I visited an operator of search and inspection flights. They want a 10-inch FPV quadcopter with a thermal camera on a three-axis gimbal, to find people and hot spots at night and from close in. We expect to sell 150 a year.

**Camera:** a 640 x 512 thermal picture and a 4K colour picture, aimed together. It must look straight down and 20° above level, hold the horizon through 40° of bank, and pan 180° either way at 150°/s. Rotor shake must not reach the picture. With the aircraft standing on flat ground, the camera stays 10 mm clear at every angle.

**Flight:** 45 N of full thrust from a rotor, and 12 minutes of hover on 80% of the pack. The pack and gimbal must bear 7 g, and the aircraft a landing at 5 g.

**Fits their kit:**
- Packs: 6S, 22.2 V, 4,000 mAh, 50 x 109 x 41 mm, 550 g, XT90 plug, changed without tools. Larger packs go on with a 12 mm strap.
- Propellers: 254 mm, 5 mm bore, hubs 6 to 15 mm thick, held by an M5 nut.
- Three screw-on SMA antennas.
- Case: 420 x 380 x 200 mm inside, with the pack on and propellers and antennas off.

**Mass:** 2.2 kg at most with the pack, without propellers.

**Use:** dry weather, dusty sites, rough ground. They break arms, and want to change one without unsoldering anything.

**Maker:** a small aircraft workshop that cuts sheet and plate, turns, mills, prints plastics and assembles electronics. Outside firms do moulding, casting, forging, extrusion, circuit boards, heat treatment and coatings.

The designer's answer:

## What the brief asks of the structure

At full thrust a rotor pulls up on its arm's tip with 45 N. The pieces add up to about 1,990 g, so a 5 g landing is 1.99 x 9.81 x 5 = 98 N. I let one leg catch all of it. At 7 g the pack pulls with about 40 N, and the camera head is designed for 10 N.

## Where the rotors and the camera go

The camera needs a free view ahead and down. Under the belly, the gimbal would start 46 mm lower than under the deck's nose. The legs would grow by as much, and the height from 171 to 217 mm, which the case refuses. So it hangs under the nose.

The 226 g gimbal, 115 mm ahead of centre, is balanced by the pack: 548 g centred 46.5 mm behind it, or 26 against 25 kg·mm.

The rotors stand 292 mm apart lengthwise, leaving 38 mm between propeller tips. A square layout would put the front discs through the nose: 146 - 127 = 19 mm from the centre line, where the deck reaches 31 mm. At 324 mm across, the discs pass the deck by 4.6 mm.

Folding arms would add four joints with play. Fixed arms give 370 x 334 mm overall, which fits the case.

## Arms that bend little enough

Each arm is a 7 mm plate of 7075-T6, 12 mm wide at the leg and 15 mm at the root, slotted under the wires. The weakest section is 153 mm from the motor, where the slot leaves 9.2 mm: 45 x 153 / (9.2 x 7² / 6) = 92 MPa. Landing on one leg gives 98 x 101 / 75 = 132 MPa. The alloy yields near 500 MPa.

Stiffness decides the thickness. I estimate 3.7 mm of rise and 2° of tilt at full thrust, which takes about 1.6 mm of the gap at the nose. A 5 mm arm would bend (7/5)³ = 2.7 times as much and use up nearly all of it.

Two 2 mm plates clamp the roots. Their middles are 9 mm apart, so 45 N x 161 mm at the clamp's edge becomes a pair of 805 N forces in the plates.

Carbon laminate would save some 150 g, by estimate. But clinch nuts need a metal that flows round them, and the mass limit leaves room for aluminium. Plates with clinch nuts are 6061-T6; the arms and sandwich plate have none and are 7075-T6.

## Rotors and current

At 900 rpm/V a motor gives 9.55 / 900 = 0.0106 N·m/A, so its 0.9 N·m peak takes 85 A. Each rotor turns on two 5 x 11 x 5 bearings, and drives the propeller directly. The end screw and washer hold the rotor down against thrust.

The pack gives 180 A in bursts, enough for two rotors at full thrust (170 A), but not four. Four at rated torque draw about 106 A, above the XT90's continuous 90 A, and empty the pack in about two minutes. So that plug and pack don't overheat, the flight controller holds the four together to 90 A, or 180 A for 5 s.

The speed controller lies lowest in the 30.5 mm stack, close to the phase wires. The flight controller sits above it on grommets.

## Holding the picture still

Six hollow silicone balls of 0.6 N/mm carry the gimbal: √(3,600 / 0.226) / 2π = 20 Hz, against roughly 80 Hz from the rotors in a hover. A rigid mount would pass that shake on. At 7 g the balls would sag 15.5 / 3.6 = 4.3 mm. The nose brace's fingers catch the damper plate's screw heads after 2.35 mm.

A simple lug on the yaw axis allows less than one turn in all, short of 180° either way. So yaw has a slip ring and no stop, and finds "ahead" by an index magnet and switch. Roll turns 90° in all and pitch 150°. The wires are laid with the head level, so they twist by 90° at most, which fine wires in hollow shafts can take. Lugs stop both just beyond their ranges. As the head pitches, its fins pass the roll arm by 0.6 mm, and with the camera 60° up the lens stays 9 mm below the yaw arm's cap.

One direct-drive 2204 motor serves all three axes, rated at 0.02 N·m. If all 181 g on the yaw axis lay 30 mm out, reaching 180°/s in 0.1 s would take 0.181 x 0.03² x 31 = 0.005 N·m. Roll and pitch turn less mass. For roll, 127 g at 7 g weighs 8.7 N, so the motor holds a centre of mass up to 2.3 mm off its axis; an 8 g tungsten weight trims it. Two 6 x 10 x 3 bearings carry each axis.

The cameras and encoder give off 0.65 + 2 + 1 = 3.65 W. They are screwed to a finned aluminium plate that closes the head.

## Processes for 150 aircraft

Plates and arms are routed, with no tooling. The 600 legs and 600 caps a year justify moulds, and PA6-GF30 suits their landing loads. The leg's mould needs four slides for its windows, and 1° of draft. Pods, brackets and gimbal arms are printed in PA12 powder, which allows hollow arms with wires inside. Motor parts and standoffs are turned, and milled where needed.

Motors' stators, magnets, bearings, slip ring, cameras, radios, dampers and fasteners are bought.

## Wires and pack

Three phase wires lie on each arm, under tape and the leg's cap. Two thick battery leads drop through grommets in the deck. The leads to the suspended gimbal lie in slack bows, so that only the dampers carry it. Three plugs inside the gimbal's arms part its harness.

The pack sits on mushroom-head strips. They need no tool, and two slots beside them take a strap for larger packs.

## Building and repairing it

The main plate gets its nuts, standoffs and brace, then the arms and sandwich plate. Motors, electronics, tape and legs follow. The deck carries pod and gimbal as one unit. It slides on from the front and is screwed down before the plug holder and tail go on.

To change an arm, take off its leg, tape and motor, undo its root screws and slacken the stack screw at its end. An open slot lets it pass the stack screw. The motor stays on its wires.

## Check against the brief

- **Case:** met, 370 x 334 x 171 mm in 420 x 380 x 200 mm.
- **Mass:** likely, but not shown. The pieces add up to about 1,990 of 2,200 g by estimate. To be weighed.
- **Camera angles:** met looking ahead, -90° to +60° pitch, ±45° roll, ±270° yaw. When the camera is panned sideways, the pitch axis has to take up the bank. Toward the camera's side, 20° above level needs 20 + 40 = 60°, which it reaches; a stop at 25° would fail in any bank over 5°. The view then passes through a front propeller's disc, and the damper plate's edge, 70° up, shows at the top, so the picture must be judged with the rotors turning. Missed for straight down in a bank away from the camera's side: that needs 90 + 40 = 130°, where the lens would strike the roll arm. Until a roll arm that lets the lens past is worked out, which the model doesn't have, the pilot must pan ahead to look straight down in such a bank.
- **Pan rate:** 180°/s by the torque sum; to be tested. The yaw axis isn't balanced, so the aircraft's tilt and sideways acceleration load its motor. At 40° of tilt the 181 g pull sideways with 1.14 N, so the 0.015 N·m left over holds a centre of mass 13 mm off the axis; its real place has to be worked out before release.
- **Pictures:** met, one 640 x 512 and one 4K camera on the same head.
- **Rotor shake:** to be tested.
- **Ground clearance:** met. The head's ends swing 35 mm round an axis 47 mm up, leaving 12 mm, less 0.6 mm of sag in the balls, against 10 mm.
- **Thrust:** 45 N is to be tested with their propellers. The pack's current allows it from two rotors at once, not from all four.
- **Hover:** 4 Ah x 0.8 / 14 A = 13.7 minutes; the 14 A is an estimate, to be tested.
- **7 g and 5 g:** met for the arm, at 132 MPa. Pack strips, legs, brace and dampers are to be drop-tested; the brace catches the gimbal only on its way down. Sideways, the slip ring would hit the deck after (16 - 12.5) / 2 = 1.75 mm, so a side stop must be added; the model has none.
- **Packs, propellers, antennas:** met; the pack is drawn at 50 x 109 x 41 mm, 13 mm slots take the 12 mm strap, hubs of 5 to 17 mm fit, and there are three SMA sockets.
- **Arm change:** met without unsoldering, but new tape is needed.
- **Dust:** to be tested. The motors are open, and the camera head has vents in its underside. If dust gets in there, they need a mesh, which isn't in the model yet.
- **Rough ground:** not shown. With the camera level, 47 - 17 = 30 mm is free under the head; the operator must say how high the stones are where they land.
- **Volume:** met by processes suited to 150 a year.

Motors aside, the tightest spot outside the gimbal and its suspension is the front propellers' gap to the nose, about 3 mm at full thrust by estimate, to be measured in the thrust test. Inside the gimbal it is the (28.8 - 28) / 2 = 0.4 mm between the head's printed sleeve and the pitch motor's flange, then the 0.6 mm between the head's fins and the printed roll arm, both to be checked by turning each head from stop to stop by hand.

design.py (build123d, millimetres) builds the pieces and their assembly, and ends with product, the parts list, where each made piece names the folder of its shop programs. Its other words: bodies: what moves as one, the first standing still; joins: how the copies of a body hold; joints: a tree, each at 0 in the pose drawn; cables: drawn only; order: each copy with the way it comes from, and how far; show: about six seconds of the product at work; yearly: how many are made in a year; spec: the ratings, loads, sizes and flows of such a product; drives: what moves each axis; tools: tool points with their payload; balances: it walks, flies, swims or balances. Part 1 of 3:

FILE: design.py
"""10-inch FPV quadcopter with a thermal camera on a three-axis gimbal. The nose points to -y."""

import math

from build123d import *


# ---------------------------------------------------------------- frame
PLATE_ALLOY, FRAME_ALLOY = "aluminium 6061-T6", "aluminium 7075-T6"
MOTOR_X, MOTOR_Y, ARM_ANGLE = 162, 146, 40
CORNERS = [(1, -1), (-1, -1), (-1, 1), (1, 1)]
ROTORS = ["front left rotor", "front right rotor", "rear right rotor", "rear left rotor"]
ARM_Z = 81
ARM_T, MAIN_T, SANDWICH_T, TOP_T, BAY = 7, 2, 2, 2, 35  # thicknesses and bay height
MAIN_Z = ARM_Z + ARM_T
BAY_Z = MAIN_Z + MAIN_T
TOP_Z = BAY_Z + BAY
DECK_Z = TOP_Z + TOP_T
M2_HOLE, M3_HOLE, NUT_HOLE, PILOT = 2.2, 3.2, 4.2, 1.75
PRINTED_M2, PRINTED_M25, PRINTED_M3, PRINTED_PLAY = 2.4, 2.9, 3.4, 0.5


def both(*points):
    """Points on either side of the centre line."""
    return [(side * x, y) for x, y in points for side in (1, -1)]


def four(x, y, about=0):
    """Four points round a place on the centre line."""
    return [(sx * x, about + sy * y) for sx, sy in CORNERS]


def polar(r, angle):
    return r * math.cos(math.radians(angle)), r * math.sin(math.radians(angle))


def whole(half):
    """An outline from its right half, front to back."""
    return [*half, *[(-x, y, r) for x, y, r in reversed(half) if x]]


def on_arm(x, y):
    """A point of the rear left quarter as the arm sees it: along it from the motor, and across."""
    c, s = polar(1, ARM_ANGLE)
    return (x - MOTOR_X) * c + (y - MOTOR_Y) * s, (y - MOTOR_Y) * c - (x - MOTOR_X) * s


STACK = 30.5  # 30.5 x 30.5 flight stack pattern
STACK_HOLES = four(STACK / 2, STACK / 2)
ROOT_BOLTS = [(32, 37), (33.5, 14)]
THIRD_BOLTS = [(33.5, 29.5), (-34.8, 20.7)]  # each rear arm has a third bolt
ARM_BOLTS = [p for bolt in ROOT_BOLTS for p in four(*bolt)] + THIRD_BOLTS
TAIL_POST = (13.3, 140.5)
NOSE_POST = (19, -56.5)
STANDOFFS = both((19, 44), (18, 108), TAIL_POST)  # the pair under the battery leaves a strap's way free
POSTS = both(NOSE_POST) + STANDOFFS
POST_D, POST_THREAD, POST_DRILLED = 6, 8, 11
SIDE_X = 40
ARM_W, ROOT_W, TAPER_FROM, TAPER_TO, ROOT_END = 12, 15, -86, -160, -200
ARM_PAD = [(-16, ARM_W / 2, 8), (-10, 12.2, 4), (-5, 12.2, 4), (0, 11.6, 6), (5, 12, 4), (9.5, 11.8, 3), (12.5, 10, 4), (25, 9.2, 5.5)]
TIP_HOLE, TIP_HOLE_D, SHAFT_HOLE_D = 19, 4.5, 8
ARM_SLOTS = [(-52.5, 0, 23, 5), (-88, 0, 28, 5), (-119, 0, 28, 5), (-146, 0, 20, 5.5)]  # lightening under the wires
ROOT_WINDOW = [(20, 4, 2.5), (29, 4, 2.5), (29, 30, 2.5), (16, 27, 2.5), (13.5, 21, 1.5), (20, 21, 2)]  # in the rear left quarter
MOTOR_PCD = 19  # four M3 on a 19 mm circle
MOTOR_HOLES = [polar(MOTOR_PCD / 2, 45 + 90 * k) for k in range(4)]
ROOT_LOBE = [(SIDE_X, 30, 6), (43.5, 36.5, 2), (33.5, 48.5, 2)]
MAIN_OUTLINE = whole([(0, -57, 20), (14, -61.5, 6), (24, -61.5, 5), (24, -44.5, 3), *[(x, -y, r) for x, y, r in reversed(ROOT_LOBE)], *ROOT_LOBE,
                      (24, 44.5, 3), (24, 112, 10), (18, 124, 10), (18, 145.5, 5)])
SANDWICH_OUTLINE = whole([(18, -38, 8), *[(x, -y, r) for x, y, r in reversed(ROOT_LOBE)], *ROOT_LOBE, (18, 38, 8)])
MAIN_SLOTS = [(0, 0, 24, 18), (0, 27, 16, 14), (0, -27, 16, 14), (0, 82, 26, 12), (0, 104, 12, 10)]  # x, y, length, width
SANDWICH_SLOTS = [(0, 0, 24, 18), (0, 25, 16, 14), (0, -25, 16, 14)]
DECK_SLOTS = [(0, y, 26, 20) for y in (14, 46, 78)]  # lightening
NOSE = [(17, -138, 6), (20, -139, 6), (31, -139, 6), (31, -126, 3), (28.5, -123, 3), (28.5, -109, 5), (22.5, -101, 6)]
TOP_OUTLINE = whole([*NOSE, (22.5, -96, 1.5), (23.5, -95, 1.5), (23.5, -87, 1.5), (22.5, -86, 1.5), (22.5, -67, 3), (24, -64, 3), (24, -34, 4), (22.5, -30, 4),
                     (22.5, -19, 4), (27.5, -13, 5), (27.5, 30, 8), (30.5, 37, 8),
                     (35, 48, 6), (35, 64, 5), (25, 71, 6), (25, 90, 3), (26.2, 93, 3), (26.2, 99, 3), (23.5, 102, 3), (23, 113, 8), (19, 121, 8),
                     (19, 131, 3), (17.5, 134, 3), (17.5, 144, 4), (5, 149, 4)])
EDGE_BREAK = 0.3  # the deck is too long for the tumbler
EAR_SLOTS = [(x, y, 13, 2.2) for x, y in both((32, 56.5))]
LEAD_HOLES, LEAD_HOLE_D = both((16, -44.5)), 8
DECK_MARK = [(2.5, -47.5, 1.1), (11.5, -47.5, 1.1), (7, -40, 1.1)]
# The nose brace stands between the plates and carries the deck's nose; its fingers catch the damper plate after 2.4 mm; heights from the main plate
BRACE_POST_D, BRACE_X, BRACE_T, BRACE_INSERT = 9, 18.5, 4, (4, 6)
BRACE_RIB = [(-58, 0), (-61.5, 0), (-72, 10, 8), (-117, 13, 1.5), (-117, 19, 1.5), (-90, 19, 2), (-90, BAY), (-58, BAY)]
BRACE_WINDOWS = [[(-64, 12, 1.5), (-64, 30.5, 1.5), (-82, 30.5, 1.5)], [(-71, 14.5, 1.5), (-86, 15.5, 1.5), (-86, 29, 1.5)]]
BRACE_BAR = (-63, 11, 4)  # y, height, thickness

# ---------------------------------------------------------------- legs and wraps
LEG_NYLON, LEG_AT, DRAFT, ROOT_R = "PA6-GF30", -52.5, 1, 0.6
CAP_L, CAP_W, CAP_END, CAP_SIDE, CAP_T, CAP_WALL = 42, 27.5, 14, 29, 4.6, 2
CAP_SCREWS = four(11.75, 10.25)
CAP_END_POCKETS = four(16.5, 7.2)
CAP_RECESS, CAP_BOSS, WIRE_WAY = 1.5, 7.6, (8.6, CAP_T - CAP_WALL)
LEG_PAD, LEG_PAD_AT, LEG_PAD_ROOM = (8, ARM_W, 2), 12.5, 1.6  # the cap seats on the leg, and two rubber pads, squeezed 20%, press on the arm with 400 N
SADDLE_Z = ARM_Z - LEG_PAD_ROOM
LEG_TOP, LEG_FOOT, LEG_BOX_Z, LEG_WALL, LEG_POST = (34, 30), (7.5, 10), 70, (3.2, 3.9), 4.5  # the end walls thicken from the foot up
LEG_BAYS, END_WINDOWS, WINDOW_REACH = [(3.5, 35), (37.8, LEG_BOX_Z - 1)], [(13, 32), (41, 63)], 25
LEG_FLOOR_Z, SADDLE_POCKETS = LEG_BOX_Z + 1.5, [(0, 17), (LEG_PAD_AT, 3.6), (-LEG_PAD_AT, 3.6)]  # place and length along the arm
JAW_GAP, JAW_POCKET, INSERT_HOLE, BOSS_CORE = ARM_W + 0.4, (15, 3.4), (3.5, 5.5), 3
CHEEK_ROOT, CHEEK_TIP, CHEEK_WALL, CHEEK_Z = (22, CAP_W / 2 - 0.5), (16, 19.8), 1.8, 73  # root and tip: length along the arm, and place across it
WIRE_D, WIRE_PITCH = 2.4, 2.6
WRAP_BANDS = [(TAPER_FROM, -88.5, 1), (-88.5, -101, 0.6), (-101, -122, 0.3), (-122, -143, 0.6), (-143, -159, 0.9)]
SLEEVE = (-28, -18)

# ---------------------------------------------------------------- 3015 motors; heights from the arm's top face
BELL_D, RING_BORE, RING_Z = 35.2, 32.5, (5, 21.2)
STATOR = dict(bore=14.04, yoke=9, tooth=2.2, shoe=13.9, d=30, z=5.6, h=15, turn=1.5)  # 12 slots
POLES, MAGNET_T, MAGNET_ARC = 14, 1, 20
BOND, BEARING_GRIP = 0.04, 0.008
BEARING = (5, 11, 5)  # 685ZZ
BEARING_Z = (2.5, 16)
COLUMN_D, COLUMN_TOP, BASE_T = 14, BEARING_Z[1] + BEARING[2], 3.5
BASE_OUTSIDE = [(12.5, 0), (15.5, 2.2), (15.5, BASE_T), (7.7, BASE_T), (7.7, STATOR["z"]), (COLUMN_D / 2, STATOR["z"]), (COLUMN_D / 2, COLUMN_TOP - 0.4), (COLUMN_D / 2 - 0.4, COLUMN_TOP)]
BASE_BORE = 9.5
BASE_VENT, LEAD_NOTCH = (11.6, 4, 30), (9.5, 9)  # radius, width, angle; inner end, width
COVER_FLOOR, PROP_SEAT, SPIGOT_Z, SPIGOT_BORE = 22.7, 26.7, 19.1, 30.9
COVER_OUTSIDE = [(RING_BORE / 2 - 0.3, SPIGOT_Z), (RING_BORE / 2 - BOND / 2, SPIGOT_Z + 0.3), (RING_BORE / 2 - BOND / 2, RING_Z[1]), (BELL_D / 2, RING_Z[1]),
                 (BELL_D / 2, 23.2), (16.7, 24), (10, 25), (5.5, 25), (5.5, PROP_SEAT - 0.3), (5.2, PROP_SEAT)]
SPOKES, SPOKE_W, WINDOW_R, WINDOW_CORNER = 12, 1.4, (10.9, 15.3), 1.1
INNER_VENTS, INNER_VENT = 4, (7.7, 4.2, 40)
RIM_NOTCH_R, RIM_NOTCH_Z = (14.3, 18.4), 23  # the spokes stand proud of the rim
MAGNET_NOTCH, MAGNET_TOP = 5.75, STATOR["z"] + STATOR["h"]  # the spigot's teeth space the magnets
SEAT_GROOVES, SEAT_GROOVE = 12, (3.7, 6.5, 1, 0.3)  # from, to, width, depth: the teeth between them bite into the propeller's hub
SHAFT_D, SHAFT_PRESS, COLLAR_D, SHAFT_TOP, PROP_THREAD = 5, 5.02, 6.6, 51, 20  # M5 propeller seat
END_FLOAT = 0.1  # the end screw seats on the shaft and cannot clamp the bearings
SHAFT_FOOT, SHAFT_THREAD, SHAFT_DRILLED = BEARING_Z[0] - END_FLOAT, 7, 10
WASHER_T, PROP_NUT_Z, PROP_NUT_FLANGE = 0.7, 44.5, (10, 0.8)  # the nuts are parked on the shafts; the pilot fits 10-inch propellers with hubs 5 to 17 thick

# ---------------------------------------------------------------- electronics in the bay
BOARD_T, ESC_T, GROMMET_HOLE, GROMMET_H, GROMMET_SEAT = 1.6, 2, 4, 8, 3.5
PRESS_NUT_H = 1.5
GROMMET_Z = [BAY_Z + PRESS_NUT_H + k * GROMMET_H for k in range(2)]
ESC_Z, FC_Z = (z + GROMMET_SEAT for z in GROMMET_Z)
ESC_SIZE, FC_SIZE = (54, 63), (37, 37)
PHASE_PAD_X, PHASE_PAD_Y, BATTERY_PAD, BATTERY_PAD_HOLE = 24.8, (8.4, 22, 28), (7.5, -27.5), 4.2
CAPACITOR, CAPACITOR_Y, CAPACITOR_Z = (16, 25, 5), -32.5, BAY_Z + 9  # diameter, length, lead pitch as formed
VIDEO_Y, VIDEO_SIZE = 82, (33, 33, 14)
VIDEO_HOLES = four(10, 10)  # 20 x 20 pattern
RECEIVER_Y, RECEIVER_SIZE = 122, (20, 22, 5)

# ---------------------------------------------------------------- deck
BATTERY_SIZE, BATTERY_Y, PAD_T = (50, 109, 41), 46.5, 3
BATTERY_Z = DECK_Z + PAD_T
BATTERY_FRONT = BATTERY_Y - BATTERY_SIZE[1] / 2
PAD_SIZE, DECK_STRIP_T = (46, 102), 1.8  # mushroom-head strips hold the pack with 0.15 MPa, 40 g sideways; the ear slots take a strap
PLUG_Y, HOLDER_H, XT90 = -27, 14.5, (21, 10.4)
XT90_PITCH, XT90_BODY, XT90_CUP, HOLDER_FLOOR, HOLDER_RIB = 11, 6.5, (5.5, 5.5), 1.5, 2  # each pole has a closed cell of its own
HOLDER_OUTLINE = whole([(0, -36, 0), (2.5, -34, 0), (18, -34, 2), (22, -30, 2), (22, -13, 2)])
HOLDER_SCREWS, HOLDER_WELL, SOCKET_SCREWS = both((17.5, -17.5)), 6, both((14.5, 0))
SOCKET_FLANGE, POWER_D, POWER_Z = 1.5, 5, DECK_Z + 4.6
LEAD_CHANNEL = [(XT90_PITCH / 2, PLUG_Y), (17, PLUG_Y), (22.5, -39)]  # from each pole to a front corner of the holder
POWER_LEAD = [(-7, -17, 22), (-17.5, -17, 23), (-17.5, -28, 30), (20.5, -31.5, 30), (20.5, PLUG_Y, 22), (6, PLUG_Y, 22)]
BALANCE_LEAD = [(-17.4, -24, 25), (-27, -33, 24), (-42, -38, 18), (-58, -50, 12), (-58, -46, 2), (-35, -11, -16)]
SERVICE_Y, SERVICE_T = -70, 1.5
SERVICE_HOLES = four(11.5, 9.25)
SERVICE_OPENING = (0, SERVICE_Y + 1, 16, 14)  # over the gimbal controller's programming pads
SERVICE_OUTLINE = whole([(14.5, -12.5, 3), (14.5, 13.5, 6), (4, 13.5, 0), (0, 17, 0)])
LAMPS, LAMP_D, LAMP_SEATS = [(0, 1.5), (11.5, 2)], 3, (SERVICE_T + 0.8, SERVICE_T)
CONTROLLER_SIZE, CONTROLLER_T, SPACER_H = (28, 38), 1.2, 6
CONTROLLER_Z = TOP_Z - SPACER_H - CONTROLLER_T
POD_Y, POD_D, POD_BASE_H, POD_COVER_H, POD_WALL = -111, 33, 15, 10, 1.6
POD_END, POD_HALF, POD_SCREWS = 10.5, 15.7, both((13, 0))
POD_WINDOW, POD_WINDOW_Y, GNSS_SIZE = (14.6, 1), 2.2, (18, 18, 6.5)
POD_CABLE = (0, 10.5)
COIL_D, COIL_L, POD_COIL_Y, TAIL_COIL_Y = 4, 12, -13.2, 131
TAIL_H, TAIL_EAR_H, TAIL_EAR_D, TAIL_WALL = 17, 9, 8.5, 2
TAIL_OUTLINE = whole([(9.4, 126, 1), (9.4, 144.4, 1), (4.8, 146.7, 4)])
TAIL_ROOM = whole([(7.8, 127.6, 0.5), (7.8, 143.3, 0), (4.8, 144.7, 0)])
SMA_D, SMA_HOLE, SMA_PITCH, SMA_L, SMA_NOSE = 6.35, 6.7, 0.706, 13.5, (5.35, 1.1)  # SMA, 1/4-36 UNS
ELBOW_BODY, ELBOW_BEND, ELBOW_TURN, ELBOW_TIP, ELBOW_SHANK = (7, 5.5), 45, 10, 8.5, 4.5  # the right socket points up and back, so that its antenna passes the tail socket's
TAIL_SMA, SIDE_SMA = (0, 144.7, DECK_Z + 6.5), (13, 150.5, TOP_Z - 10.5)
SMA_HEX, MOUNT_SCREW = (8, 2), (0, TAIL_POST[1])  # the socket's hexagon lies in a pocket; one screw draws the antenna mount onto the main plate
COAX_HOLE, CABLE_HOLE_D = (0, TAIL_SMA[1] - 4.5), 6
CABLE_HOLES = [COAX_HOLE, (0, TAIL_COIL_Y), (POD_CABLE[0], POD_Y + POD_CABLE[1])]

# ---------------------------------------------------------------- gimbal
GIMBAL_Y, GIMBAL_Z = -115, 47
DAMPERS = both((25.5, -132.5), (24, -112), (19, -98))
DAMPER_D, DAMPER_H, DAMPER_PLATE_T = 9, 10, 2
DAMPER_WALL, DAMPER_THREAD = 0.6, 3  # hollow balls of 0.6 N/mm: the gimbal hangs at 20 Hz, a quarter of the rotors' speed in a hover
DAMPER_PLATE_Z = TOP_Z - DAMPER_H - DAMPER_PLATE_T
DAMPER_OUTLINE = whole([(10, -138, 10), (26, -141, 3), (30.5, -137, 3), (30.5, -127, 3), (28.5, -124, 3), (28.5, -109, 5), (23.5, -102, 4), (23.5, -93, 4)])
SLIP_RING_D, SLIP_RING_H, SLIP_FLANGE, SLIP_RING_HOLE = 12.5, 21, (23, 2.4), 16  # its flange is drilled to the motor's pattern
BASE_FLOOR, BASE_D, BASE_H = 3, 33, 15
SLIP_STUB, COUPLING, COUPLING_HOLE = (5, 2.8), (4.8, 7.4, 4.6), 9  # a rubber sleeve turns the slip ring's rotor and leaves it floating
INDEX_R, INDEX_MAGNET, INDEX_SENSOR = 19, (2, 0.5), (4, 3, 1.5)  # a magnet on the yaw arm passes a Hall switch once a turn, when the head looks ahead
INDEX_BOSS = (5, 1)  # brings the magnet close to the switch, so that one too small to swing the pod's compass works it
YAW_Z = DAMPER_PLATE_Z - BASE_FLOOR
# One 2204 motor serves all three axes; heights from its flange's back
GM_D, GM_H, GM_FLANGE, GM_FLOOR, GM_GAP, GM_BORE = 28, 14, 2.6, 3, 0.6, 26.4
GM_HOLES = [polar(9, 45 + 90 * k) for k in range(4)]
GM_LEAD, GM_LEAD_D = 10.5, 3
GM_BEARING, GM_BEARING_Z = (6, 10, 3), (1, 7.5)
GM_STATOR = dict(bore=12.04, yoke=7.1, tooth=1.3, shoe=10.3, d=22, z=5.9, h=4, turn=0.8)
GM_YOKE_BORE, GM_RING_Z = 24, 5.1  # the magnets reach past the stator toward the Hall sensors, and a steel yoke keeps their field from the index sensor
GM_RING_H = GM_H - GM_FLOOR - GM_RING_Z
GM_COLUMN, GM_TOP, GM_BASE_BORE = 12, GM_BEARING_Z[1] + GM_BEARING[2], 8.8
GM_OUTSIDE = [(GM_D / 2 - 0.3, 0), (GM_D / 2, 0.3), (GM_D / 2, GM_FLANGE), (6.6, GM_FLANGE), (6.6, GM_STATOR["z"]), (GM_COLUMN / 2, GM_STATOR["z"]),
              (GM_COLUMN / 2, GM_TOP - 0.3), (GM_COLUMN / 2 - 0.3, GM_TOP)]
GM_SEAT, GM_SHAFT_BORE, GM_PILOT, GM_SHAFT_HEAD = 5.5, 3.5, 0.8, (7.4, 0.8)
GM_SHOULDER = GM_H - GM_FLOOR - 0.3  # short of the cup's floor, so that the cup bears on the shim and preloads the bearings
GM_SHAFT = [(GM_SHAFT_HEAD[0] / 2, GM_BEARING_Z[0] - GM_SHAFT_HEAD[1]), (GM_SHAFT_HEAD[0] / 2, GM_BEARING_Z[0]), (GM_BEARING[0] / 2, GM_BEARING_Z[0]), (GM_BEARING[0] / 2, GM_SHOULDER),
            ((GM_SEAT - BOND) / 2, GM_SHOULDER), ((GM_SEAT - BOND) / 2, GM_H + GM_PILOT - 0.3), ((GM_SEAT - BOND) / 2 - 0.3, GM_H + GM_PILOT)]
HALL_D, HALL_GAP, SMALL_BOARD_T = (13.5, 25.6), 6, 0.8
HALL_SENSOR_R = 10.6  # under the magnets' inner edge, outside the coils
HUB_H, HUB_FLOOR, HUB_BORE, HUB_CAP_T, HUB_SCREW = 12, 2.5, 24, 2.4, 10
SCREW_WELL, WELL_DEPTH, PILOT_HOLE = 4.6, 1.2, GM_SEAT + 0.4
ROLL_BAR, PITCH_ARM, ROLL_ARM_H, ROLL_ARM_WALL = (21, 28), (27, 32), 22, 1.5
ROLL_CORNER, ROLL_BEND, ROLL_WINDOW = (18.5, 16.5), 8, (25, 22.2)  # the elbow's corner is a box that holds two plugs
WINDOW_D, BLANK_T, HARNESS_PLUG = 8, 1.1, (6, 3, 8)  # the leads turn in view behind windows, which rubber blanks shut
ROLL_Y = ROLL_BAR[1] + GM_H
YAW_DROP, YAW_ARM_W, YAW_BEND = YAW_Z - GM_H - GIMBAL_Z, 26, 24
HEAD_HUB_X, HEAD_SEAT_X, HEAD_WALL, HEAD_SPLIT = HUB_CAP_T - PITCH_ARM[1], PITCH_ARM[0] - GM_H, 1.4, 10.5
# The head is a barrel that swells to a hood over the cameras, and runs on as a sleeve over the pitch motor
HEAD_END_X, BARREL_R, HEAD_SECTIONS = PITCH_ARM[0] - 0.6, 15.8, 21
BARREL, HOOD, CHIN = (HEAD_HUB_X, -22, 22, 38), (HEAD_HUB_X, -19.5, 5, 13.5), (HEAD_HUB_X, -19, 14, 28)  # where each starts, is full, starts to fade, and ends
HOOD_RISE, BELLY_DROP, CHIN_REACH, SQUARENESS = 2.7, 1.2, 0.8, (0.6, 1.2, 1.6)  # the last adds to a circle's exponent at the brow, the chin and the back
HEAD_ROOM_X, SLEEVE_BORE, HEAD_SEAMS, HEAD_SEAM = (-25.5, HEAD_SEAT_X - HUB_FLOOR - WELL_DEPTH), GM_D + 0.8, (17.5, 24), (0.6, 0.3)
BROW, SLEEVE_VENT = (-3.5, 11.4, 26, 3.4), (17.5, 2.5, 11, 2)  # x, z, length, height
# A lug stops roll at 50 degrees either way, and a tooth in a notch of the sleeve stops pitch at -93 and 63, so that a hand cannot twist the leads off
STOP_W, PITCH_NOTCH, PITCH_NOTCH_X = 6, (-105, 75), 22
ROLL_STOP_R = 21
HEAD_SCREWS = [(x, z) for x in (5, -9) for z in (13.4, -13.4)]
# The head's cover is the heat sink of both cameras and their encoder; its screws lie between the fins
SINK_X, SINK_W, SINK_BASE, SINK_FIN = (-24, 9), 32.4, 1.5, 5
SINK_SLOTS = [(-22.5, -16.1), (-15.1, -12.4), (-11.4, -6.6), (-5.6, -2.5), (-1.5, 1.6), (2.6, 7.5)]
HEAD_VENTS, TRIM_WEIGHT = [(x, -4, 10, 1.4) for x in range(-19, 6, 3)], (12, 4)  # vents in the underside; the weight balances the roll axis
THERMAL_X, THERMAL_SIZE, LENS_D, LENS_TIP = -2, (21, 10.3), 18.5, -24  # 21 mm square core
COLOUR_AT, COLOUR_SIZE, COLOUR_LENS_D, COLOUR_TIP = (-18.5, -6), (11, 20), 9, -18.3
ENCODER_AT, CAMERA_BACK = (COLOUR_AT[0], 6), HEAD_SPLIT
THERMAL_SCREWS = [(THERMAL_X + 7, 7), (THERMAL_X - 7, -7)]
COLOUR_SCREWS, ENCODER_SCREWS = ([(x, z + s * 2.7) for s in (1, -1)] for x, z in (COLOUR_AT, ENCODER_AT))
CAMERA_SCREWS = THERMAL_SCREWS + COLOUR_SCREWS + ENCODER_SCREWS
IMU_AT, IMU_SIZE = (-2, -3, 15), (15, 9)  # on a pad in the head's ceiling, away from the warm cover

UP = (Align.CENTER, Align.CENTER, Align.MIN)
DOWN = (Align.CENTER, Align.CENTER, Align.MAX)


# ================================================================ sketches
def outline(corners, plane=Plane.XY):
    """A face through corners (x, y) or (x, y, radius)."""
    turn = sum(a[0] * b[1] - b[0] * a[1] for a, b in zip(corners, [*corners[1:], corners[0]]))
    with BuildSketch(plane) as sketch:
        Polygon(*[c[:2] for c in (corners if turn > 0 else corners[::-1])], align=None)
        for x, y, radius in (c for c in corners if len(c) > 2 and c[2]):
            fillet(sketch.vertices().sort_by_distance((x, y, 0))[0], radius)
    return sketch.sketch


def turned(points):
    """The half section of a round piece, from (radius, z) points."""
    return outline(points, Plane.XZ)


def slots(rows, turn=90):
    with BuildSketch() as sketch:
        for x, y, length, width in rows:
            with Locations((x, y)):
                SlotOverall(length, width, rotation=turn)
    return sketch.sketch


def kidney(radius, width, angle):
    """A curved slot about the z axis, on the x axis."""
    with BuildSketch() as sketch:
        with BuildLine(mode=Mode.PRIVATE) as middle:
            CenterArc((0, 0), radius, -angle / 2, angle)
        SlotArc(middle.wire(), width)
    return sketch.sketch


def bell_window(radii=WINDOW_R):
    """The opening between two spokes of a rotor cover."""
    half = 180 / SPOKES
    apex = SPOKE_W / 2 / math.sin(math.radians(half))
    far = polar(BELL_D, half)
    with BuildSketch() as sketch:
        Circle(radii[1])
        Circle(radii[0], mode=Mode.SUBTRACT)
        Polygon((apex, 0), (apex + far[0], -far[1]), (apex + far[0], far[1]), align=None, mode=Mode.INTERSECT)
        fillet(sketch.vertices(), WINDOW_CORNER)
    return sketch.sketch


def drilled(radius, face, depth):
    """Half section of a blind hole with its drill point, from the axis to the face; depth is signed."""
    return [(0, face + depth + math.copysign(0.6 * radius, depth)), (radius, face + depth), (radius, face)]


def tapped(face, way, thread, depth):
    """Half section of a blind M3 hole, from the axis to the face."""
    return [*drilled(1.25, face, way * depth)[:2], (1.25, face + way * thread), (1.5, face + way * thread), (1.5, face)]


def bearing_bore(bore, seat, low, high, top, lead=0.25):
    """Two K6 bearing seats and the shoulder between them, from the top down."""
    r = (seat - BEARING_GRIP) / 2
    return [(r + lead, top), (r, top - lead), (r, high), (bore / 2, high), (bore / 2, low), (r, low), (r, lead), (r + lead, 0)]


def cap_outline(plane):
    half = [(CAP_SIDE / 2, -CAP_W / 2, 2), (CAP_L / 2, -CAP_END / 2, 1), (CAP_L / 2, CAP_END / 2, 1), (CAP_SIDE / 2, CAP_W / 2, 2)]
    return outline(whole(half), plane)


def arm_width(along):
    return ARM_W + (ROOT_W - ARM_W) * (along - TAPER_FROM) / (TAPER_TO - TAPER_FROM)


def wire_lift(along):
    """How far the phase wires have risen from the arm toward the main plate's top."""
    return MAIN_T * max(0, (WRAP_BANDS[-1][0] - along) / (WRAP_BANDS[-1][0] - WRAP_BANDS[-1][1]))


def wrap_section(along, tape):
    """Arm and wires in section, with the tape's thickness round them."""
    w, top = arm_width(along) / 2 + tape, WIRE_D + 0.3 + wire_lift(along) + tape
    half = [(w, -ARM_T - tape, tape), (w, 0.2 + tape / 2, tape), (WIRE_PITCH + WIRE_D / 2 + tape / 2, top, 1 + tape)]
    return outline(whole(half), Plane.YZ.offset(along))


# ================================================================ frame
def make_arm():
    """Origin on the motor's axis. The left and right arms are one plate, turned over."""
    screw_u, screw_v = on_arm(STACK / 2, STACK / 2)
    c, s = polar(1, ARM_ANGLE)
    heel = (0.2 - MOTOR_Y - ROOT_END * s) / c
    side = [(TAPER_TO, ROOT_W / 2, 0), (TAPER_FROM, ARM_W / 2, 0), *ARM_PAD]
    root = [(*on_arm(SIDE_X, 33.5), 6), (*on_arm(SIDE_X, 0.2), 1), (ROOT_END, heel, 1), (ROOT_END, ROOT_W / 2, 2)]
    with BuildPart() as part:
        extrude(outline([*side, *[(u, -v, r) for u, v, r in reversed(side)], *root]), ARM_T)
        with BuildSketch():
            with Locations((screw_u - 4, screw_v)):
                SlotCenterToCenter(8, 3.4)  # clears the stack screw, so that one arm comes out alone
            with Locations(*MOTOR_HOLES, *[on_arm(abs(x), y) for x, y in ROOT_BOLTS + THIRD_BOLTS]):
                Circle(M3_HOLE / 2)
            with Locations((TIP_HOLE, 0)):
                Circle(TIP_HOLE_D / 2)
            Circle(SHAFT_HOLE_D / 2)
            add(slots(ARM_SLOTS, 0))
            add(outline([(*on_arm(x, y), r) for x, y, r in ROOT_WINDOW]))
        extrude(amount=ARM_T, mode=Mode.SUBTRACT)
    return part.part


def make_main_plate():
    with BuildPart() as part:
        extrude(outline(MAIN_OUTLINE), MAIN_T)
        extrude(slots(MAIN_SLOTS), MAIN_T, mode=Mode.SUBTRACT)
        with Locations(*ARM_BOLTS, *STACK_HOLES):
            Hole(NUT_HOLE / 2)
        with Locations(*POSTS):
            Hole(M3_HOLE / 2)
        with Locations(*[(x, VIDEO_Y + y) for x, y in VIDEO_HOLES]):
            Hole(M2_HOLE / 2)
        with Locations(MOUNT_SCREW):
            Hole(PRINTED_M2 / 2)
    return part.part


def make_sandwich_plate():
    with BuildPart() as part:
        extrude(outline(SANDWICH_OUTLINE), SANDWICH_T)
        extrude(slots(SANDWICH_SLOTS), SANDWICH_T, mode=Mode.SUBTRACT)
        with Locations(*ARM_BOLTS, *STACK_HOLES):
            Hole(M3_HOLE / 2)
    return part.part


def make_top_plate():
    with BuildPart() as part:
        extrude(outline(TOP_OUTLINE), TOP_T)
        chamfer(part.edges().group_by(Axis.Z)[0] + part.edges().group_by(Axis.Z)[-1], EDGE_BREAK)
        extrude(slots([*EAR_SLOTS, *DECK_SLOTS, SERVICE_OPENING]), TOP_T, mode=Mode.SUBTRACT)
        extrude(outline(DECK_MARK), TOP_T, mode=Mode.SUBTRACT)
        with Locations(*POSTS, *DAMPERS, (LAMPS[1][0], SERVICE_Y + LAMPS[1][1])):
            Hole(M3_HOLE / 2)
        with Locations(*[(x, POD_Y + y) for x, y in POD_SCREWS]):
            Hole(M2_HOLE / 2)
        with Locations(*HOLDER_SCREWS, *[(x, SERVICE_Y + y) for x, y in SERVICE_HOLES]):
            Hole(NUT_HOLE / 2)
        with Locations((0, GIMBAL_Y)):
            Hole(SLIP_RING_HOLE / 2)
        with Locations(*CABLE_HOLES):
            Hole(CABLE_HOLE_D / 2)
        with Locations(*LEAD_HOLES):
            Hole(LEAD_HOLE_D / 2)
    return part.part


def make_nose_brace():
    """Two posts, each with a rib that reaches forward under the deck, and a bar between them."""
    y, z, thickness = BRACE_BAR
    with BuildPart() as part:
        for x in (BRACE_X, -BRACE_X - BRACE_T):
            with BuildSketch(Plane.YZ.offset(x)):
                add(outline(BRACE_RIB))
                for window in BRACE_WINDOWS:
                    add(outline(window), mode=Mode.SUBTRACT)
            extrude(amount=BRACE_T)
        with Locations((0, y, z - thickness / 2)):
            Box(2 * BRACE_X + BRACE_T, thickness, thickness)
        with Locations(*both(NOSE_POST)):
            Cylinder(BRACE_POST_D / 2, BAY, align=UP)
            Hole(BRACE_INSERT[0] / 2)
    return part.part


def make_standoff():
    r = POST_D / 2
    with BuildPart() as part:
        revolve(turned([*tapped(0, 1, POST_THREAD, POST_DRILLED), (r - 0.3, 0), (r, 0.3), (r, BAY - 0.3), (r - 0.3, BAY), *tapped(BAY, -1, POST_THREAD, POST_DRILLED)[::-1]]), Axis.Z)
    return part.part


def leg_half(axis, z):
    """Half the leg's size along (0) or across (1) the arm at a height."""
    return (LEG_FOOT[axis] + (LEG_TOP[axis] - LEG_FOOT[axis]) * z / LEG_BOX_Z) / 2


def leg_windows(axis, side):
    """The two windows of a side (0) or an end wall (1), drafted from outside to the leg's middle."""
    grow, way = WINDOW_REACH * math.tan(math.radians(DRAFT)), Vector(side, 0, 0) if axis else Vector(0, side, 0)

    def half(z):
        return leg_half(axis, z) + grow - (LEG_POST if axis else LEG_WALL[0] + (LEG_WALL[1] - LEG_WALL[0]) * z / LEG_BOX_Z)

    plane = Plane(way * WINDOW_REACH, x_dir=way.cross(Vector(0, 0, 1)), z_dir=-way)
    with BuildPart() as part:
        for low, high in END_WINDOWS if axis else LEG_BAYS:
            extrude(outline(whole([(half(low), low - grow, 0.8 + grow), (half(high), high + grow, 0.8 + grow)]), plane), WINDOW_REACH, taper=DRAFT)
    return part.part


def cheek(inset, low):
    """The sloped buttress beside a jaw and its skirt, or with an inset the hollow under it."""
    (root, start), (tip, end), lean = CHEEK_ROOT, CHEEK_TIP, math.tan(math.radians(DRAFT))
    back = LEG_TOP[1] / 2 + 0.3 if inset else start - 1
    slope = (MAIN_Z - 0.5 - SADDLE_Z) / (end - start)

    def section(z, narrower, reach):
        half = lambda y: (root + (tip - root) * (y - start) / (end - start)) / 2 - inset - narrower
        return outline(whole([(half(back + narrower), back + narrower, 0), (half(reach), reach, 0)]), Plane.XY.offset(z))

    tip_y, top_y = end - inset, back + 1 if inset else start
    with BuildPart() as part:
        skirt, rise = (SADDLE_Z - low) * lean * (-1 if inset else 1), slope * (tip_y - top_y)
        loft([section(low, skirt, tip_y - skirt), section(SADDLE_Z - inset / 2, 0, tip_y), section(SADDLE_Z - inset / 2 + rise, rise * lean, top_y)], ruled=True)
    return part.part


def make_leg():
    """A moulded V of two broad walls and a rung, under a saddle with two jaws; x runs along the arm, the foot is on z = 0."""
    jaw_w, jaw_y = (CAP_W - JAW_GAP) / 2, (CAP_W + JAW_GAP) / 4
    with BuildPart() as part:
        for axis, plane, mode in ((0, Plane.XZ, Mode.ADD), (1, Plane.YZ, Mode.INTERSECT)):
            extrude(outline(whole([(leg_half(axis, z), z, 0) for z in (0, MAIN_Z)]), plane), LEG_TOP[0], both=True, mode=mode)
        fillet([e for e in part.edges() if e.center().Z < MAIN_Z - 1], 1)
        with BuildSketch(Plane.XY.offset(SADDLE_Z)):
            RectangleRounded(*[size + 0.3 for size in LEG_TOP], 2)
        extrude(amount=-SADDLE_Z - 1, taper=DRAFT, mode=Mode.INTERSECT)
        with BuildSketch(Plane.XY.offset(SADDLE_Z)):
            with Locations((0, jaw_y), (0, -jaw_y)):
                SlotCenterToCenter(2 * CAP_SCREWS[0][0], jaw_w)
        extrude(amount=MAIN_Z - SADDLE_Z, taper=DRAFT)
        with PolarLocations(0, 2):
            add(cheek(0, CHEEK_Z))
            add(cheek(CHEEK_WALL, CHEEK_Z - 1), mode=Mode.SUBTRACT)  # cored from below
        for axis in (0, 1):
            for side in (1, -1):
                add(leg_windows(axis, side), mode=Mode.SUBTRACT)
        with BuildSketch(Plane.XY.offset(SADDLE_Z)):
            for x, length in SADDLE_POCKETS:
                with Locations((x, 0)):
                    RectangleRounded(length, JAW_GAP - 0.4, 1)
        extrude(amount=LEG_FLOOR_Z - SADDLE_Z, taper=DRAFT, mode=Mode.SUBTRACT)  # cored under the arm
        with BuildSketch(Plane.XY.offset(MAIN_Z)):
            with Locations((0, CAP_SCREWS[2][1]), (0, CAP_SCREWS[0][1])):
                RectangleRounded(*JAW_POCKET, 1)
        extrude(amount=LEG_FLOOR_Z - MAIN_Z, taper=DRAFT, mode=Mode.SUBTRACT)  # cored jaws
        fillet([e for face in part.faces().filter_by(Plane.XY) if math.isclose(face.center().Z, LEG_FLOOR_Z) for e in face.edges()], ROOT_R)
        with Locations(*[(x, y, MAIN_Z) for x, y in CAP_SCREWS]):
            Hole(INSERT_HOLE[0] / 2, INSERT_HOLE[1])  # for heat-set inserts whose knurl is 3.9 across
            Cone(BOSS_CORE / 2 - 0.2, BOSS_CORE / 2, MAIN_Z - LEG_FLOOR_Z, align=DOWN, mode=Mode.SUBTRACT)
    return part.part


def make_leg_pad():
    with BuildPart() as part:
        Box(*LEG_PAD, align=UP)
    return part.part


def cap_blank():
    with BuildPart() as part:
        extrude(cap_outline(Plane.XY), CAP_T, taper=2 * DRAFT)
        fillet(part.edges().group_by(Axis.Z)[-1], 0.6)
    return part.part


def cap_hollow():
    """The wires' way under the cap, and pockets between and beyond the screws' bosses."""
    with BuildPart() as part:
        with BuildSketch():
            Rectangle(CAP_L + 2, WIRE_WAY[0])
            with Locations(*[(0, side * (CAP_W + WIRE_WAY[0]) / 4) for side in (1, -1)]):
                RectangleRounded(2 * CAP_SCREWS[0][0] - CAP_BOSS, (CAP_W - WIRE_WAY[0]) / 2 - 2 * CAP_WALL, 1)
            with Locations(*CAP_END_POCKETS):
                Circle(1)
        extrude(amount=WIRE_WAY[1], taper=2 * DRAFT)
        fillet(part.edges().group_by(Axis.Z)[-1], ROOT_R)
    return part.part


def make_leg_cap():
    with BuildPart() as part:
        add(cap_blank())
        add(cap_hollow(), mode=Mode.SUBTRACT)
        with Locations(*[(x, y, CAP_T) for x, y in CAP_SCREWS]):
            CounterBoreHole(PRINTED_M25 / 2, 2.5, CAP_RECESS)
    return part.part


def make_arm_wrap():
    """Overlapping turns of cloth tape over arm and wires."""
    with BuildPart() as part:
        for start, end, tape in WRAP_BANDS:
            loft([wrap_section(start, tape), wrap_section(end, tape)], ruled=True)
        loft([wrap_section(along, 0) for along in (WRAP_BANDS[0][0], *WRAP_BANDS[-1][:2])], ruled=True, mode=Mode.SUBTRACT)
    return part.part


def make_lead_sleeve():
    with BuildPart() as part:
        with BuildSketch(Plane.YZ.offset(SLEEVE[0])):
            with Locations((0, 1.7)):
                RectangleRounded(10, 3.4, 1.3)
                SlotCenterToCenter(2 * WIRE_PITCH, WIRE_D + 0.3, mode=Mode.SUBTRACT)
        extrude(amount=SLEEVE[1] - SLEEVE[0])
    return part.part


# ================================================================ motors
def make_motor_base():
    with BuildPart() as part:
        revolve(turned([*BASE_OUTSIDE, *bearing_bore(BASE_BORE, BEARING[1], BEARING_Z[0] + BEARING[2], BEARING_Z[1], COLUMN_TOP)]), Axis.Z)
        with BuildSketch():
            with PolarLocations(0, 3, -90, 270):
                add(kidney(*BASE_VENT))
            with Locations((-LEAD_NOTCH[0] - 6, 0)):
                RectangleRounded(12, LEAD_NOTCH[1], 2)
            with Locations(*MOTOR_HOLES):
                Circle(1.5)
        extrude(amount=BASE_T, mode=Mode.SUBTRACT)
    return part.part


def make_rotor_cover():
    r = SHAFT_D / 2
    with BuildPart() as part:
        revolve(turned([*COVER_OUTSIDE, (r, PROP_SEAT), (r, COVER_FLOOR + 0.3), (r + 0.3, COVER_FLOOR), (SPIGOT_BORE / 2, COVER_FLOOR), (SPIGOT_BORE / 2, SPIGOT_Z)]), Axis.Z)
        with BuildSketch(Plane.XY.offset(COVER_FLOOR)):
            with PolarLocations(0, SPOKES):
                add(bell_window())
            with PolarLocations(0, INNER_VENTS):
                add(kidney(*INNER_VENT))
        extrude(amount=PROP_SEAT - COVER_FLOOR, mode=Mode.SUBTRACT)
        with BuildSketch(Plane.XY.offset(RIM_NOTCH_Z)):
            with PolarLocations(0, SPOKES):
                add(bell_window(RIM_NOTCH_R))
        extrude(amount=PROP_SEAT - RIM_NOTCH_Z, mode=Mode.SUBTRACT)
        start, end, width, depth = SEAT_GROOVE
        with BuildSketch(Plane.XY.offset(PROP_SEAT)):
            with PolarLocations((start + end) / 2, SEAT_GROOVES):
                SlotCenterToCenter(end - start, width)
        extrude(amount=-depth, mode=Mode.SUBTRACT)
        with BuildSketch(Plane.XY.offset(SPIGOT_Z)):
            with PolarLocations(SPIGOT_BORE / 2, POLES):
                Rectangle(3, MAGNET_NOTCH)
        extrude(amount=MAGNET_TOP - SPIGOT_Z, mode=Mode.SUBTRACT)
    return part.part


def make_flux_ring():
    (low, high), inner, outer = RING_Z, RING_BORE / 2, BELL_D / 2
    with BuildPart() as part:
        revolve(turned([(inner, low), (outer, low), (outer, high), (inner + 0.2, high), (inner, high - 0.2)]), Axis.Z)
    return part.part


def make_magnet():
    outer = (RING_BORE - BOND) / 2
    with BuildPart() as part:
        with BuildSketch(Plane.XZ.rotated((0, 0, -MAGNET_ARC / 2))):
            with Locations((outer - MAGNET_T / 2, STATOR["z"] + STATOR["h"] / 2)):
                Rectangle(MAGNET_T, STATOR["h"])
        revolve(axis=Axis.Z, revolution_arc=MAGNET_ARC)
    return part.part


def make_motor_shaft():
    r, press = SHAFT_D / 2, SHAFT_PRESS / 2
    with BuildPart() as part:
        revolve(turned([*tapped(SHAFT_FOOT, 1, SHAFT_THREAD, SHAFT_DRILLED), (r - 0.3, SHAFT_FOOT), (r, SHAFT_FOOT + 0.3), (r, COLUMN_TOP), (COLLAR_D / 2, COLUMN_TOP), (COLLAR_D / 2, COVER_FLOOR),
                        (press, COVER_FLOOR), (press, PROP_SEAT), (r, PROP_SEAT), (r, SHAFT_TOP - 0.6), (r - 0.6, SHAFT_TOP), (0, SHAFT_TOP)]), Axis.Z)
    return part.part


def ring(bore, outside, height, z=0):
    with BuildPart() as part:
        with BuildSketch(Plane.XY.offset(z)):
            Circle(outside / 2)
            Circle(bore / 2, mode=Mode.SUBTRACT)
        extrude(amount=height)
    return part.part


def make_shaft_washer():
    return ring(M3_HOLE, COLLAR_D, WASHER_T)


def stator_core(bore, yoke, tooth, shoe, d, z, h, turn):
    """Twelve teeth with pole shoes round a yoke."""
    with BuildPart() as part:
        with BuildSketch(Plane.XY.offset(z)):
            Circle(yoke)
            with PolarLocations(0, 12):
                Rectangle(d / 2, tooth, align=(Align.MIN, Align.CENTER))
            with PolarLocations(shoe, 12):
                Rectangle(2, 0.44 * shoe, align=(Align.MIN, Align.CENTER))
            Circle(d / 2, mode=Mode.INTERSECT)
            Circle(bore / 2, mode=Mode.SUBTRACT)
        extrude(amount=h)
    return part.part


def stator_winding(bore, yoke, tooth, shoe, d, z, h, turn):
    """Twelve coils and the ring of wire that links them."""
    with BuildPart() as coil:
        for r in (yoke + 0.1, shoe - 0.1):
            with BuildSketch(Plane.YZ.offset(r)):
                with Locations((0, z + h / 2)):
                    RectangleRounded(0.48 * r, h + 2 * turn, 0.9 * turn)
        loft(ruled=True)
        with Locations((yoke, 0, z)):
            Box(d, tooth, h, align=UP, mode=Mode.SUBTRACT)
    with BuildPart() as part:
        with PolarLocations(0, 12):
            add(coil.part)
        add(ring(2 * yoke + 0.8, 2 * yoke + 2.4, 0.5 * turn, z - 0.75 * turn))
    return part.part


def make_stator_core():
    return stator_core(**STATOR)


def make_stator_winding():
    return stator_winding(**STATOR)


def make_bearing_inner():
    return ring(BEARING[0], 6.9, BEARING[2])


def make_bearing_outer():
    return ring(7.2, BEARING[1], BEARING[2])


# ================================================================ boards and units in the bay
def board(size, thickness, holes=(), hole_d=0, corner=3):
    with BuildPart() as part:
        with BuildSketch():
            RectangleRounded(*size, corner)
            if holes:
                with Locations(*holes):
                    Circle(hole_d / 2, mode=Mode.SUBTRACT)
        extrude(amount=thickness)
    return part.part


def make_speed_controller():
    with BuildPart() as part:
        add(board(ESC_SIZE, ESC_T, STACK_HOLES, GROMMET_HOLE, 1.5))
        with Locations(*both(BATTERY_PAD)):
            Hole(BATTERY_PAD_HOLE / 2)
    return part.part


def make_flight_controller():
    return board(FC_SIZE, BOARD_T, STACK_HOLES, GROMMET_HOLE)


def make_gimbal_controller():
    return board(CONTROLLER_SIZE, CONTROLLER_T, SERVICE_HOLES, M2_HOLE, 2)


def make_inertial_board():
    return board(IMU_SIZE, SMALL_BOARD_T, corner=1)

def make_hall_board():
    """A C-shaped board under the stator; its gap lets the leads out, its holes clear the screws' tips."""
    with BuildPart() as part:
        add(ring(*HALL_D, SMALL_BOARD_T))
        Box(GM_D, HALL_GAP, 2 * SMALL_BOARD_T, align=(Align.MIN, Align.CENTER, Align.CENTER), mode=Mode.SUBTRACT)
        with Locations(*GM_HOLES):
            Hole(PRINTED_M2 / 2)
    return part.part


def make_grommet():
    neck, top = GROMMET_HOLE / 2, GROMMET_SEAT + BOARD_T
    with BuildPart() as part:
        revolve(turned([(1.55, 0), (2.8, 0), (2.8, GROMMET_SEAT), (neck, GROMMET_SEAT), (neck, top), (2.8, top), (2.5, GROMMET_H), (1.55, GROMMET_H)]), Axis.Z)
    return part.part


def make_capacitor():
    """Lies along -y; its leads lie on the speed controller's pads."""
    d, length, pitch = CAPACITOR
    with BuildPart() as part:
        with BuildSketch(Plane.XZ):
            Circle(d / 2)
        extrude(amount=length)
        fillet(part.edges().filter_by(GeomType.CIRCLE), 0.8)
        with BuildSketch(Plane.XZ):
            with Locations(*both((pitch / 2, ESC_Z + ESC_T + 0.4 - CAPACITOR_Z))):
                Rectangle(0.8, 0.8)
        extrude(amount=-5.5)
    return part.part


def make_capacitor_saddle():
    """Takes the capacitor's weight off its leads."""
    with BuildPart() as part:
        Box(12, 14, 3, align=UP)
        with Locations((0, 0, CAPACITOR_Z - BAY_Z)):
            Cylinder(CAPACITOR[0] / 2, 14, rotation=(90, 0, 0), mode=Mode.SUBTRACT)
    return part.part


def make_video_transmitter():
    w, l, h = VIDEO_SIZE
    with BuildPart() as part:
        with BuildSketch(Plane.XY.offset(2)):
            RectangleRounded(w, l, 3)
        extrude(amount=h - 2)
        with Locations(*VIDEO_HOLES):
            Cylinder(2.2, 2, align=UP)
            Cylinder(1, 4.5, align=UP, mode=Mode.SUBTRACT)
        with Locations((0, 0, h)):
            with GridLocations(3, 0, 9, 1):
                Box(1.8, l, 4, align=DOWN, mode=Mode.SUBTRACT)
    return part.part


def make_receiver():
    w, l, h = RECEIVER_SIZE
    with BuildPart() as part:
        with BuildSketch():
            RectangleRounded(w, l, 1.5)
        extrude(amount=2.5)
        Box(w - 4, l - 6, h, align=UP)
    return part.part


# ================================================================ battery
def make_battery():
    w, l, h = BATTERY_SIZE
    with BuildPart() as part:
        Box(w, l, h, align=UP)
        fillet(part.edges().filter_by(Axis.Y), 3.5)
        fillet(part.edges().group_by(Axis.Y)[0] + part.edges().group_by(Axis.Y)[-1], 1)
        with Locations((0, 0, h)):
            Box(w, l - 16, 0.3, align=DOWN, mode=Mode.SUBTRACT)  # the wrap sinks between the taped ends
    return part.part


def make_pack_strip():
    """Covers the pack's underside, and keeps the two screw heads off it."""
    with BuildPart() as part:
        with BuildSketch():
            RectangleRounded(*PAD_SIZE, 4)
        extrude(amount=PAD_T - DECK_STRIP_T)
    return part.part


def make_deck_strip():
    with BuildPart() as part:
        with BuildSketch():
            RectangleRounded(*PAD_SIZE, 4)
            with Locations(*[(x, y - BATTERY_Y) for x, y in STANDOFFS[:2]]):
                RectangleRounded(10, 8, 2, mode=Mode.SUBTRACT)
        extrude(amount=DECK_STRIP_T)
    return part.part


def lead(points, d, bend):
    """A sleeved lead through its corners."""
    with BuildPart() as part:
        with BuildLine() as line:
            FilletPolyline(*points, radius=bend)
        with BuildSketch(Plane(points[0], z_dir=Vector(points[1]) - Vector(points[0]))):
            Circle(d / 2)
        sweep(path=line.line)
    return part.part


def make_battery_lead():
    """The pack's ribbed boot, its twin lead with the XT90 plug, and the balance lead; heights from the deck."""
    mouth = HOLDER_H + SOCKET_FLANGE
    rows = [(BATTERY_FRONT, 16.5, 15, 33.5), (-13.5, 15.5, 16, 32), (-23.5, 11, 18.5, 28.4)]
    with BuildPart() as part:
        for y, half, low, high in rows:
            with BuildSketch(Plane.XZ.offset(-y)):
                with Locations((0, (low + high) / 2)):
                    RectangleRounded(2 * half, high - low, 2)
        loft(ruled=True)
        for k in range(8):
            y = -11 - 1.6 * k
            (a, _, _, high_a), (b, _, _, high_b) = rows[:2] if y > rows[1][0] else rows[1:]
            with Locations((0, y, high_a + (high_b - high_a) * (y - a) / (b - a) - 0.7)):
                Box(40, 0.6, 3, align=UP, mode=Mode.SUBTRACT)
        with Locations((0, BATTERY_FRONT, PAD_T + BATTERY_SIZE[2] - 1)):
            Box(20, 1.2, 12, align=(Align.CENTER, Align.MAX, Align.MAX))  # tape over the leads' outlet
        with Locations((0, PLUG_Y, mouth)):
            Box(*XT90, 9.5, align=UP)
            Box(XT90[0] - 2.2, XT90[1] - 2.2, 6, align=DOWN)
        add(lead(POWER_LEAD, 6.6, 4.2))
        add(lead(BALANCE_LEAD, 4.6, 4))
        with Locations((-35, -9, -17)):
            Box(6, 8, 18)
    return part.part


def make_plug_holder():
    with BuildPart() as part:
        extrude(outline(HOLDER_OUTLINE), HOLDER_H)
        chamfer(part.edges().group_by(Axis.Z)[-1], 0.6)
        with Locations((0, PLUG_Y, HOLDER_FLOOR)):
            Box(XT90[0] + 0.4, XT90[1] + 0.4, HOLDER_H, align=UP, mode=Mode.SUBTRACT)
        for side in (1, -1):
            add(lead([(side * x, y, POWER_Z - DECK_Z) for x, y in LEAD_CHANNEL], POWER_D + 1, 7), mode=Mode.SUBTRACT)
        with Locations((0, PLUG_Y, 0)):
            Box(HOLDER_RIB, XT90[1] + 1, HOLDER_H - XT90_BODY - 0.2, align=UP)
        with Locations((0, -13, 0)):
            Box(25, 14, HOLDER_H, align=UP, mode=Mode.SUBTRACT)
        with Locations(*[(x, PLUG_Y + y, HOLDER_H) for x, y in SOCKET_SCREWS]):
            Hole(PILOT / 2, 6)
        with Locations(*[(x, y, HOLDER_H) for x, y in HOLDER_SCREWS]):
            CounterBoreHole(PRINTED_M3 / 2, 3.1, HOLDER_WELL)
    return part.part


def make_power_grommet():
    bore, neck, lip = POWER_D / 2 + 0.3, LEAD_HOLE_D / 2 + 0.15, LEAD_HOLE_D / 2 + 1
    with BuildPart() as part:
        revolve(turned([(bore + 0.6, -1), (lip, -1), (lip, 0), (neck, 0), (neck, TOP_T), (lip, TOP_T), (lip, TOP_T + 1), (bore + 0.6, TOP_T + 1), (bore, TOP_T), (bore, 0)]), Axis.Z)
    return part.part


def make_deck_bush():
    """Keeps a lead off the plate's cut edge."""
    return ring(CABLE_HOLE_D - 1, CABLE_HOLE_D, TOP_T)


def make_battery_socket():
    """XT90E panel socket; origin under its flange."""
    with BuildPart() as part:
        with BuildSketch():
            RectangleRounded(35, XT90[1] + 1.8, 4)
        extrude(amount=SOCKET_FLANGE)
        Box(*XT90, XT90_BODY, align=DOWN)
        with Locations(*[(x, y, -XT90_BODY) for x, y in both((XT90_PITCH / 2, 0))]):
            Cylinder(XT90_CUP[0] / 2, XT90_CUP[1], align=DOWN)
        with Locations((0, 0, SOCKET_FLANGE)):
            Box(XT90[0] - 2.2, XT90[1] - 2.2, 6.2, align=DOWN, mode=Mode.SUBTRACT)
        with Locations(*SOCKET_SCREWS):
            Cylinder(PRINTED_M2 / 2, SOCKET_FLANGE, align=UP, mode=Mode.SUBTRACT)
    return part.part


# ================================================================ service cover, nose pod and tail
def make_service_cover():
    with BuildPart() as part:
        extrude(outline(SERVICE_OUTLINE), SERVICE_T)
        with BuildSketch(Plane.XY.offset(SERVICE_T)):
            with Locations((0, 4)):
                RectangleRounded(16, 13, 2)
            with Locations((0, -7.5)):
                RectangleRounded(14, 4, 1)
        extrude(amount=LAMP_SEATS[0] - SERVICE_T)
        with Locations(*SERVICE_HOLES):
            Hole(PRINTED_M2 / 2)
        with Locations(*LAMPS):
            Hole(PRINTED_M3 / 2)
    return part.part


def make_light_pipe():
    with BuildPart() as part:
        Cylinder(LAMP_D / 2, 7.5, align=DOWN)
        Cone(2.2, 1.4, 1, align=UP)
    return part.part


def make_spacer():
    return ring(2, NUT_HOLE, SPACER_H + TOP_T)


def make_pod_base():
    with BuildPart() as part:
        Cylinder(POD_D / 2, POD_BASE_H, align=UP)
        chamfer(part.edges().group_by(Axis.Z)[-1], 1)
        Cylinder(POD_D / 2 - POD_WALL, POD_BASE_H - POD_WALL, align=UP, mode=Mode.SUBTRACT)
        with Locations(*POD_SCREWS):
            Cylinder(2.6, POD_BASE_H - 1, align=UP)
            Hole(PRINTED_M2 / 2)
        with Locations((0, 11.6), (0, -11.6)):
            Hole(2.2)  # ways for the receiver's lead and the antenna's
    return part.part


def make_pod_cover():
    with BuildPart() as part:
        with BuildSketch():
            with BuildLine():
                for side in (1, -1):
                    ThreePointArc((side * POD_END, -POD_HALF), (side * POD_D / 2, 0), (side * POD_END, POD_HALF))
                    Line((-POD_END, side * POD_HALF), (POD_END, side * POD_HALF))
            make_face()
        extrude(amount=POD_COVER_H)
        chamfer(part.edges().group_by(Axis.Z)[-1], 1)
        with Locations((0, POD_HALF - 3, 0)):
            Cylinder(4.5, POD_COVER_H - 1.5, align=UP)  # bulge over the receiver's lead
        with Locations((0, 2.2, 0)):
            Box(GNSS_SIZE[0] + 1, GNSS_SIZE[1] + 5.6, GNSS_SIZE[2] + 1, align=UP, mode=Mode.SUBTRACT)
        with Locations((0, POD_WINDOW_Y, POD_COVER_H)):
            CounterBoreHole(POD_WINDOW[0] / 2 - 1.5, (POD_WINDOW[0] + PRINTED_PLAY) / 2, POD_WINDOW[1])
        with Locations((0, POD_COIL_Y - 1, POD_COVER_H)):
            Box(COIL_L + 0.4, COIL_D + 2.2, COIL_D / 2, align=DOWN, mode=Mode.SUBTRACT)
        with Locations((0, POD_COIL_Y, POD_COVER_H - COIL_D / 2 + 0.5 + PRINTED_PLAY / 2)):
            Cylinder((COIL_D + PRINTED_PLAY) / 2, COIL_L + 0.4, rotation=(0, 90, 0), mode=Mode.SUBTRACT)
        with Locations((0, POD_COIL_Y + 1, 0)):
            Cylinder(1.1, POD_COVER_H - 2, align=UP, mode=Mode.SUBTRACT)
        with Locations(*POD_SCREWS):
            Cylinder(1.5, 5, align=UP, mode=Mode.SUBTRACT)
    return part.part


def make_pod_window():
    with BuildPart() as part:
        Cylinder(POD_WINDOW[0] / 2, POD_WINDOW[1], align=UP)
    return part.part


def make_gnss_receiver():
    w, l, h = GNSS_SIZE
    with BuildPart() as part:
        Box(w, l, 2.5, align=UP)
        with BuildSketch():
            RectangleRounded(w - 3, l - 3, 1.5)
        extrude(amount=h)
    return part.part


def make_coil_antenna():
    with BuildPart() as part:
        Cylinder(COIL_D / 2, COIL_L, rotation=(0, 90, 0))
        chamfer(part.edges().filter_by(GeomType.CIRCLE), 0.3)
    return part.part


def make_tail_housing():
    with BuildPart() as part:
        extrude(outline(TAIL_OUTLINE), TAIL_H)
        chamfer(part.edges().group_by(Axis.Z)[-1], 0.6)
        with BuildSketch():
            with Locations((0, TAIL_POST[1])):
                SlotCenterToCenter(2 * TAIL_POST[0], TAIL_EAR_D)
        extrude(amount=TAIL_EAR_H)
        extrude(outline(TAIL_ROOM), TAIL_H - 5.4, mode=Mode.SUBTRACT)
        with BuildSketch(Plane.XZ.offset(-TAIL_SMA[1])):
            Rectangle(16, TAIL_H - 5, align=(Align.CENTER, Align.MIN))
            with Locations((0, TAIL_SMA[2] - DECK_Z)):
                RegularPolygon(SMA_HEX[0] / 2 + 0.15, 6, major_radius=False, mode=Mode.SUBTRACT)
                Rectangle(SMA_HOLE, TAIL_H, align=(Align.CENTER, Align.MAX), mode=Mode.SUBTRACT)
        extrude(amount=SMA_HEX[1])
        with Locations((0, TAIL_COIL_Y, TAIL_H)):
            Box(COIL_L + 3.6, COIL_D + 2, COIL_D / 2, align=DOWN, mode=Mode.SUBTRACT)
        with Locations((0, TAIL_COIL_Y, TAIL_H - (COIL_D - PRINTED_PLAY) / 2)):
            Cylinder((COIL_D + PRINTED_PLAY) / 2, COIL_L + 0.4, rotation=(0, 90, 0), mode=Mode.SUBTRACT)
            Hole(1.1)
        with Locations(*both(TAIL_POST)):
            Hole(PRINTED_M3 / 2)
        with Locations((0, TAIL_SMA[1], TAIL_SMA[2] - DECK_Z)):
            Cylinder(SMA_HOLE / 2, 3 * TAIL_WALL, rotation=(90, 0, 0), mode=Mode.SUBTRACT)
            Box(SMA_HOLE, 3 * TAIL_WALL, TAIL_H, align=DOWN, mode=Mode.SUBTRACT)  # the socket slides up into its seat
    return part.part
